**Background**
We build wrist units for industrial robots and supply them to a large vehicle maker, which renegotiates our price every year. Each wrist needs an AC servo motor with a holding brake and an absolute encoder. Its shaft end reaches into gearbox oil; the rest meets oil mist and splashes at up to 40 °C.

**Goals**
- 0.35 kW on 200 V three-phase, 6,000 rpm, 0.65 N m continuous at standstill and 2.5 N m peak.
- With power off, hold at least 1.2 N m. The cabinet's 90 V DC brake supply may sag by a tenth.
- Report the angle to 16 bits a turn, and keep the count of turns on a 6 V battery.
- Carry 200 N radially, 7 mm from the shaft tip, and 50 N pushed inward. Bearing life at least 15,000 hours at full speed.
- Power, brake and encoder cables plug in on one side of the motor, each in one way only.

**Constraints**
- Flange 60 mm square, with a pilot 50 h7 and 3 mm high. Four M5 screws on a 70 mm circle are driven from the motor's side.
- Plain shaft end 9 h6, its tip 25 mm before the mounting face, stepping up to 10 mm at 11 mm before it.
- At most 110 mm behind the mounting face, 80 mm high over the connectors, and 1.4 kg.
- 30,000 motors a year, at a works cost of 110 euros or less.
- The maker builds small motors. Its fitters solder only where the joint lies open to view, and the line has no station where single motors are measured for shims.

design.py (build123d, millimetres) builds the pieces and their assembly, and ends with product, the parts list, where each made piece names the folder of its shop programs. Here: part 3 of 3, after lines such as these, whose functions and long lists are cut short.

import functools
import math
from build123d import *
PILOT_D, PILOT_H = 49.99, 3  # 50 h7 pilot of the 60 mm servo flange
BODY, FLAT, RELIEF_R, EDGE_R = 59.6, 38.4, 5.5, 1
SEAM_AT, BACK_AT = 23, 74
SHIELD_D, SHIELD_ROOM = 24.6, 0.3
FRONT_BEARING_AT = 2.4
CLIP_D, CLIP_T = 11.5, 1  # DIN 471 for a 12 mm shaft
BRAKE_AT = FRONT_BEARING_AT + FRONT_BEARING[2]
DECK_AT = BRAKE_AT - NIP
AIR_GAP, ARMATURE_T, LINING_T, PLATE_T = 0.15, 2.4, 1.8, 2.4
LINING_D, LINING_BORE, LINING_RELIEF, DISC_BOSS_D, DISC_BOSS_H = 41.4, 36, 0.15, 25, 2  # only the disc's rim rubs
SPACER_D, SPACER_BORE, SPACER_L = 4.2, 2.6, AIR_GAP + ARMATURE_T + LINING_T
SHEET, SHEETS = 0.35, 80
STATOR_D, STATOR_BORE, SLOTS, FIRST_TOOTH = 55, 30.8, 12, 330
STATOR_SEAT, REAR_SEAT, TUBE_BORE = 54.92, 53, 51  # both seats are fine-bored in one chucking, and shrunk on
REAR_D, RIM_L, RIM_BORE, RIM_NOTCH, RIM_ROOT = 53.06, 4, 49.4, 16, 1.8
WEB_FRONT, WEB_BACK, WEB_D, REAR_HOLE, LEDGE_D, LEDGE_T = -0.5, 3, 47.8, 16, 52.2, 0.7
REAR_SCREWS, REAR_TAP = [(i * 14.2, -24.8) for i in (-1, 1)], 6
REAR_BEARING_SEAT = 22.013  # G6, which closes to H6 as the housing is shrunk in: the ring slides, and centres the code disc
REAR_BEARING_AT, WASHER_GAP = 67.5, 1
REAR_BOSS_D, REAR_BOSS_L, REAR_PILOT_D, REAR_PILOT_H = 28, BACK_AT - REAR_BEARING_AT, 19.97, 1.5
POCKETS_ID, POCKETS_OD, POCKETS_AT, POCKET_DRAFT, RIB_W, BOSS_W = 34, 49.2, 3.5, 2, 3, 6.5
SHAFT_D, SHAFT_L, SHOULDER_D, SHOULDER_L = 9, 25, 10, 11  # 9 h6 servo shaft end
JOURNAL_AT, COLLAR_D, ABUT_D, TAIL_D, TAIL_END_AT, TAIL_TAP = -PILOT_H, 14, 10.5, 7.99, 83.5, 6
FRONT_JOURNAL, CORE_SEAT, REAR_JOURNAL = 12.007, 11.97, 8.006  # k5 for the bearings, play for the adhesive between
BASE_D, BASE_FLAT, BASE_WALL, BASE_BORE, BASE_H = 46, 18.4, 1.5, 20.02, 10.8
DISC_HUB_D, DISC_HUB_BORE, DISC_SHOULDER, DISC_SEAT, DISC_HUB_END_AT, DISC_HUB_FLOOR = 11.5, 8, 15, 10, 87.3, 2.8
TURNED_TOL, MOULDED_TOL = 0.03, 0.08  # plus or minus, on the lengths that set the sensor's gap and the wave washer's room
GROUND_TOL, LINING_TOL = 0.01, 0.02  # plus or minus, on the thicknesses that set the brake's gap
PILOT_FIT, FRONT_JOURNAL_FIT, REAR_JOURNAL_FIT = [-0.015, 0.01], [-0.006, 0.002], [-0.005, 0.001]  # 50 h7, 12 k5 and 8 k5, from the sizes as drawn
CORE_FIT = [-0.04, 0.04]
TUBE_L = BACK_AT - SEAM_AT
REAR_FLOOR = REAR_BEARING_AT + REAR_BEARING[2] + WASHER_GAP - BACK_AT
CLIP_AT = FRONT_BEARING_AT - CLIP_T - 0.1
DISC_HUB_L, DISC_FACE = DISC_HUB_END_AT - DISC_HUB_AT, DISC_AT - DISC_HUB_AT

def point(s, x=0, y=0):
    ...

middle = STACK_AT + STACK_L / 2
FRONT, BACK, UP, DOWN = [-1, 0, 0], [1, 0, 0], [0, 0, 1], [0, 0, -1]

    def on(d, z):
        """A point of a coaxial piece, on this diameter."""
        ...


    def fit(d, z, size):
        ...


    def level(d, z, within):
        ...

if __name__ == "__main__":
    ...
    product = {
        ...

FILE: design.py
        # Places count from the face at which a piece meets the one before it; on the front housing from the seam, and on the shaft from the brake hub's shoulder
        "tolerances": {
            "Front housing": {"features": [level(SHIELD_D + 1, FRONT_BEARING_AT, TURNED_TOL), level(POCKETS_ID - 2, DECK_AT, TURNED_TOL), fit(PILOT_D, -PILOT_H / 2, PILOT_FIT)]},
            "Stator housing": {"features": [level(BODY - 1.5, TUBE_L, TURNED_TOL), fit(STATOR_SEAT, middle - SEAM_AT, "JS7"), fit(REAR_SEAT, TUBE_L - RIM_L, "JS7")]},
            "Rear housing": {"datums": [on(REAR_D + 1, 0), on(REAR_D, -RIM_L / 2), [*REAR_SCREWS[0], WEB_BACK / 2]],
                             "features": [level(REAR_BOSS_D, WEB_BACK, TURNED_TOL), level(REAR_HOLE + 3, REAR_FLOOR, TURNED_TOL),
                                          fit(REAR_D, -RIM_L / 2, "js7"), fit(REAR_BEARING_SEAT, -REAR_BOSS_L / 2, "JS6")]},
            "Shaft": {"features": [level(CLIP_D + 0.2, CLIP_AT, TURNED_TOL), level(COLLAR_D - 1, BRAKE_AT, TURNED_TOL), level(ABUT_D - 1, REAR_BEARING_AT, TURNED_TOL), fit(SHAFT_D, 2 - SHAFT_L, "h6"),
                                   fit(FRONT_JOURNAL, FRONT_BEARING_AT + 2, FRONT_JOURNAL_FIT), fit(REAR_JOURNAL, REAR_BEARING_AT + 2, REAR_JOURNAL_FIT)]},
            "Disc hub": {"features": [level(DISC_SHOULDER - 2, DISC_FACE, TURNED_TOL)]},
            "Encoder base": {"features": [level(BASE_D - BASE_WALL, BASE_H, MOULDED_TOL)]},
            "Stator lamination": {"features": [fit(STATOR_D, SHEET / 2, CORE_FIT)]},
            "Brake spacer": {"datums": [on(SPACER_D - 1, 0)], "features": [level(SPACER_D - 1, SPACER_L, GROUND_TOL)]},
            "Armature": {"datums": [on(LINING_D - 2, 0)], "features": [level(LINING_D - 2, ARMATURE_T, GROUND_TOL)]},
            "Friction disc": {"datums": [on(LINING_D - 2, 0)], "features": [level(LINING_D - 2, LINING_T, LINING_TOL)]},
        },
        "part_of": "robot wrist",
        "mounted": ["Front housing-1"],
        "stands": False,
        "spec": {
            "size": [120.5, 60, 69.6],
            "grams": 1200,
            "mates": [["Front housing-1", "PCD 70"]],
            "volts": 200,  # the brake has 90 V DC and the encoder 5 V, each from a supply of its own
            "watts": 350,
            "loads": [
                {"on": "Shaft-1", "newtons": 200, "way": DOWN, "at": point(7 - SHAFT_L)},
                {"on": "Shaft-1", "newtons": 50, "way": BACK, "at": point(-SHAFT_L)},
                {"joint": "shaft", "newton_metres": 2.5},
            ],
        },
    }
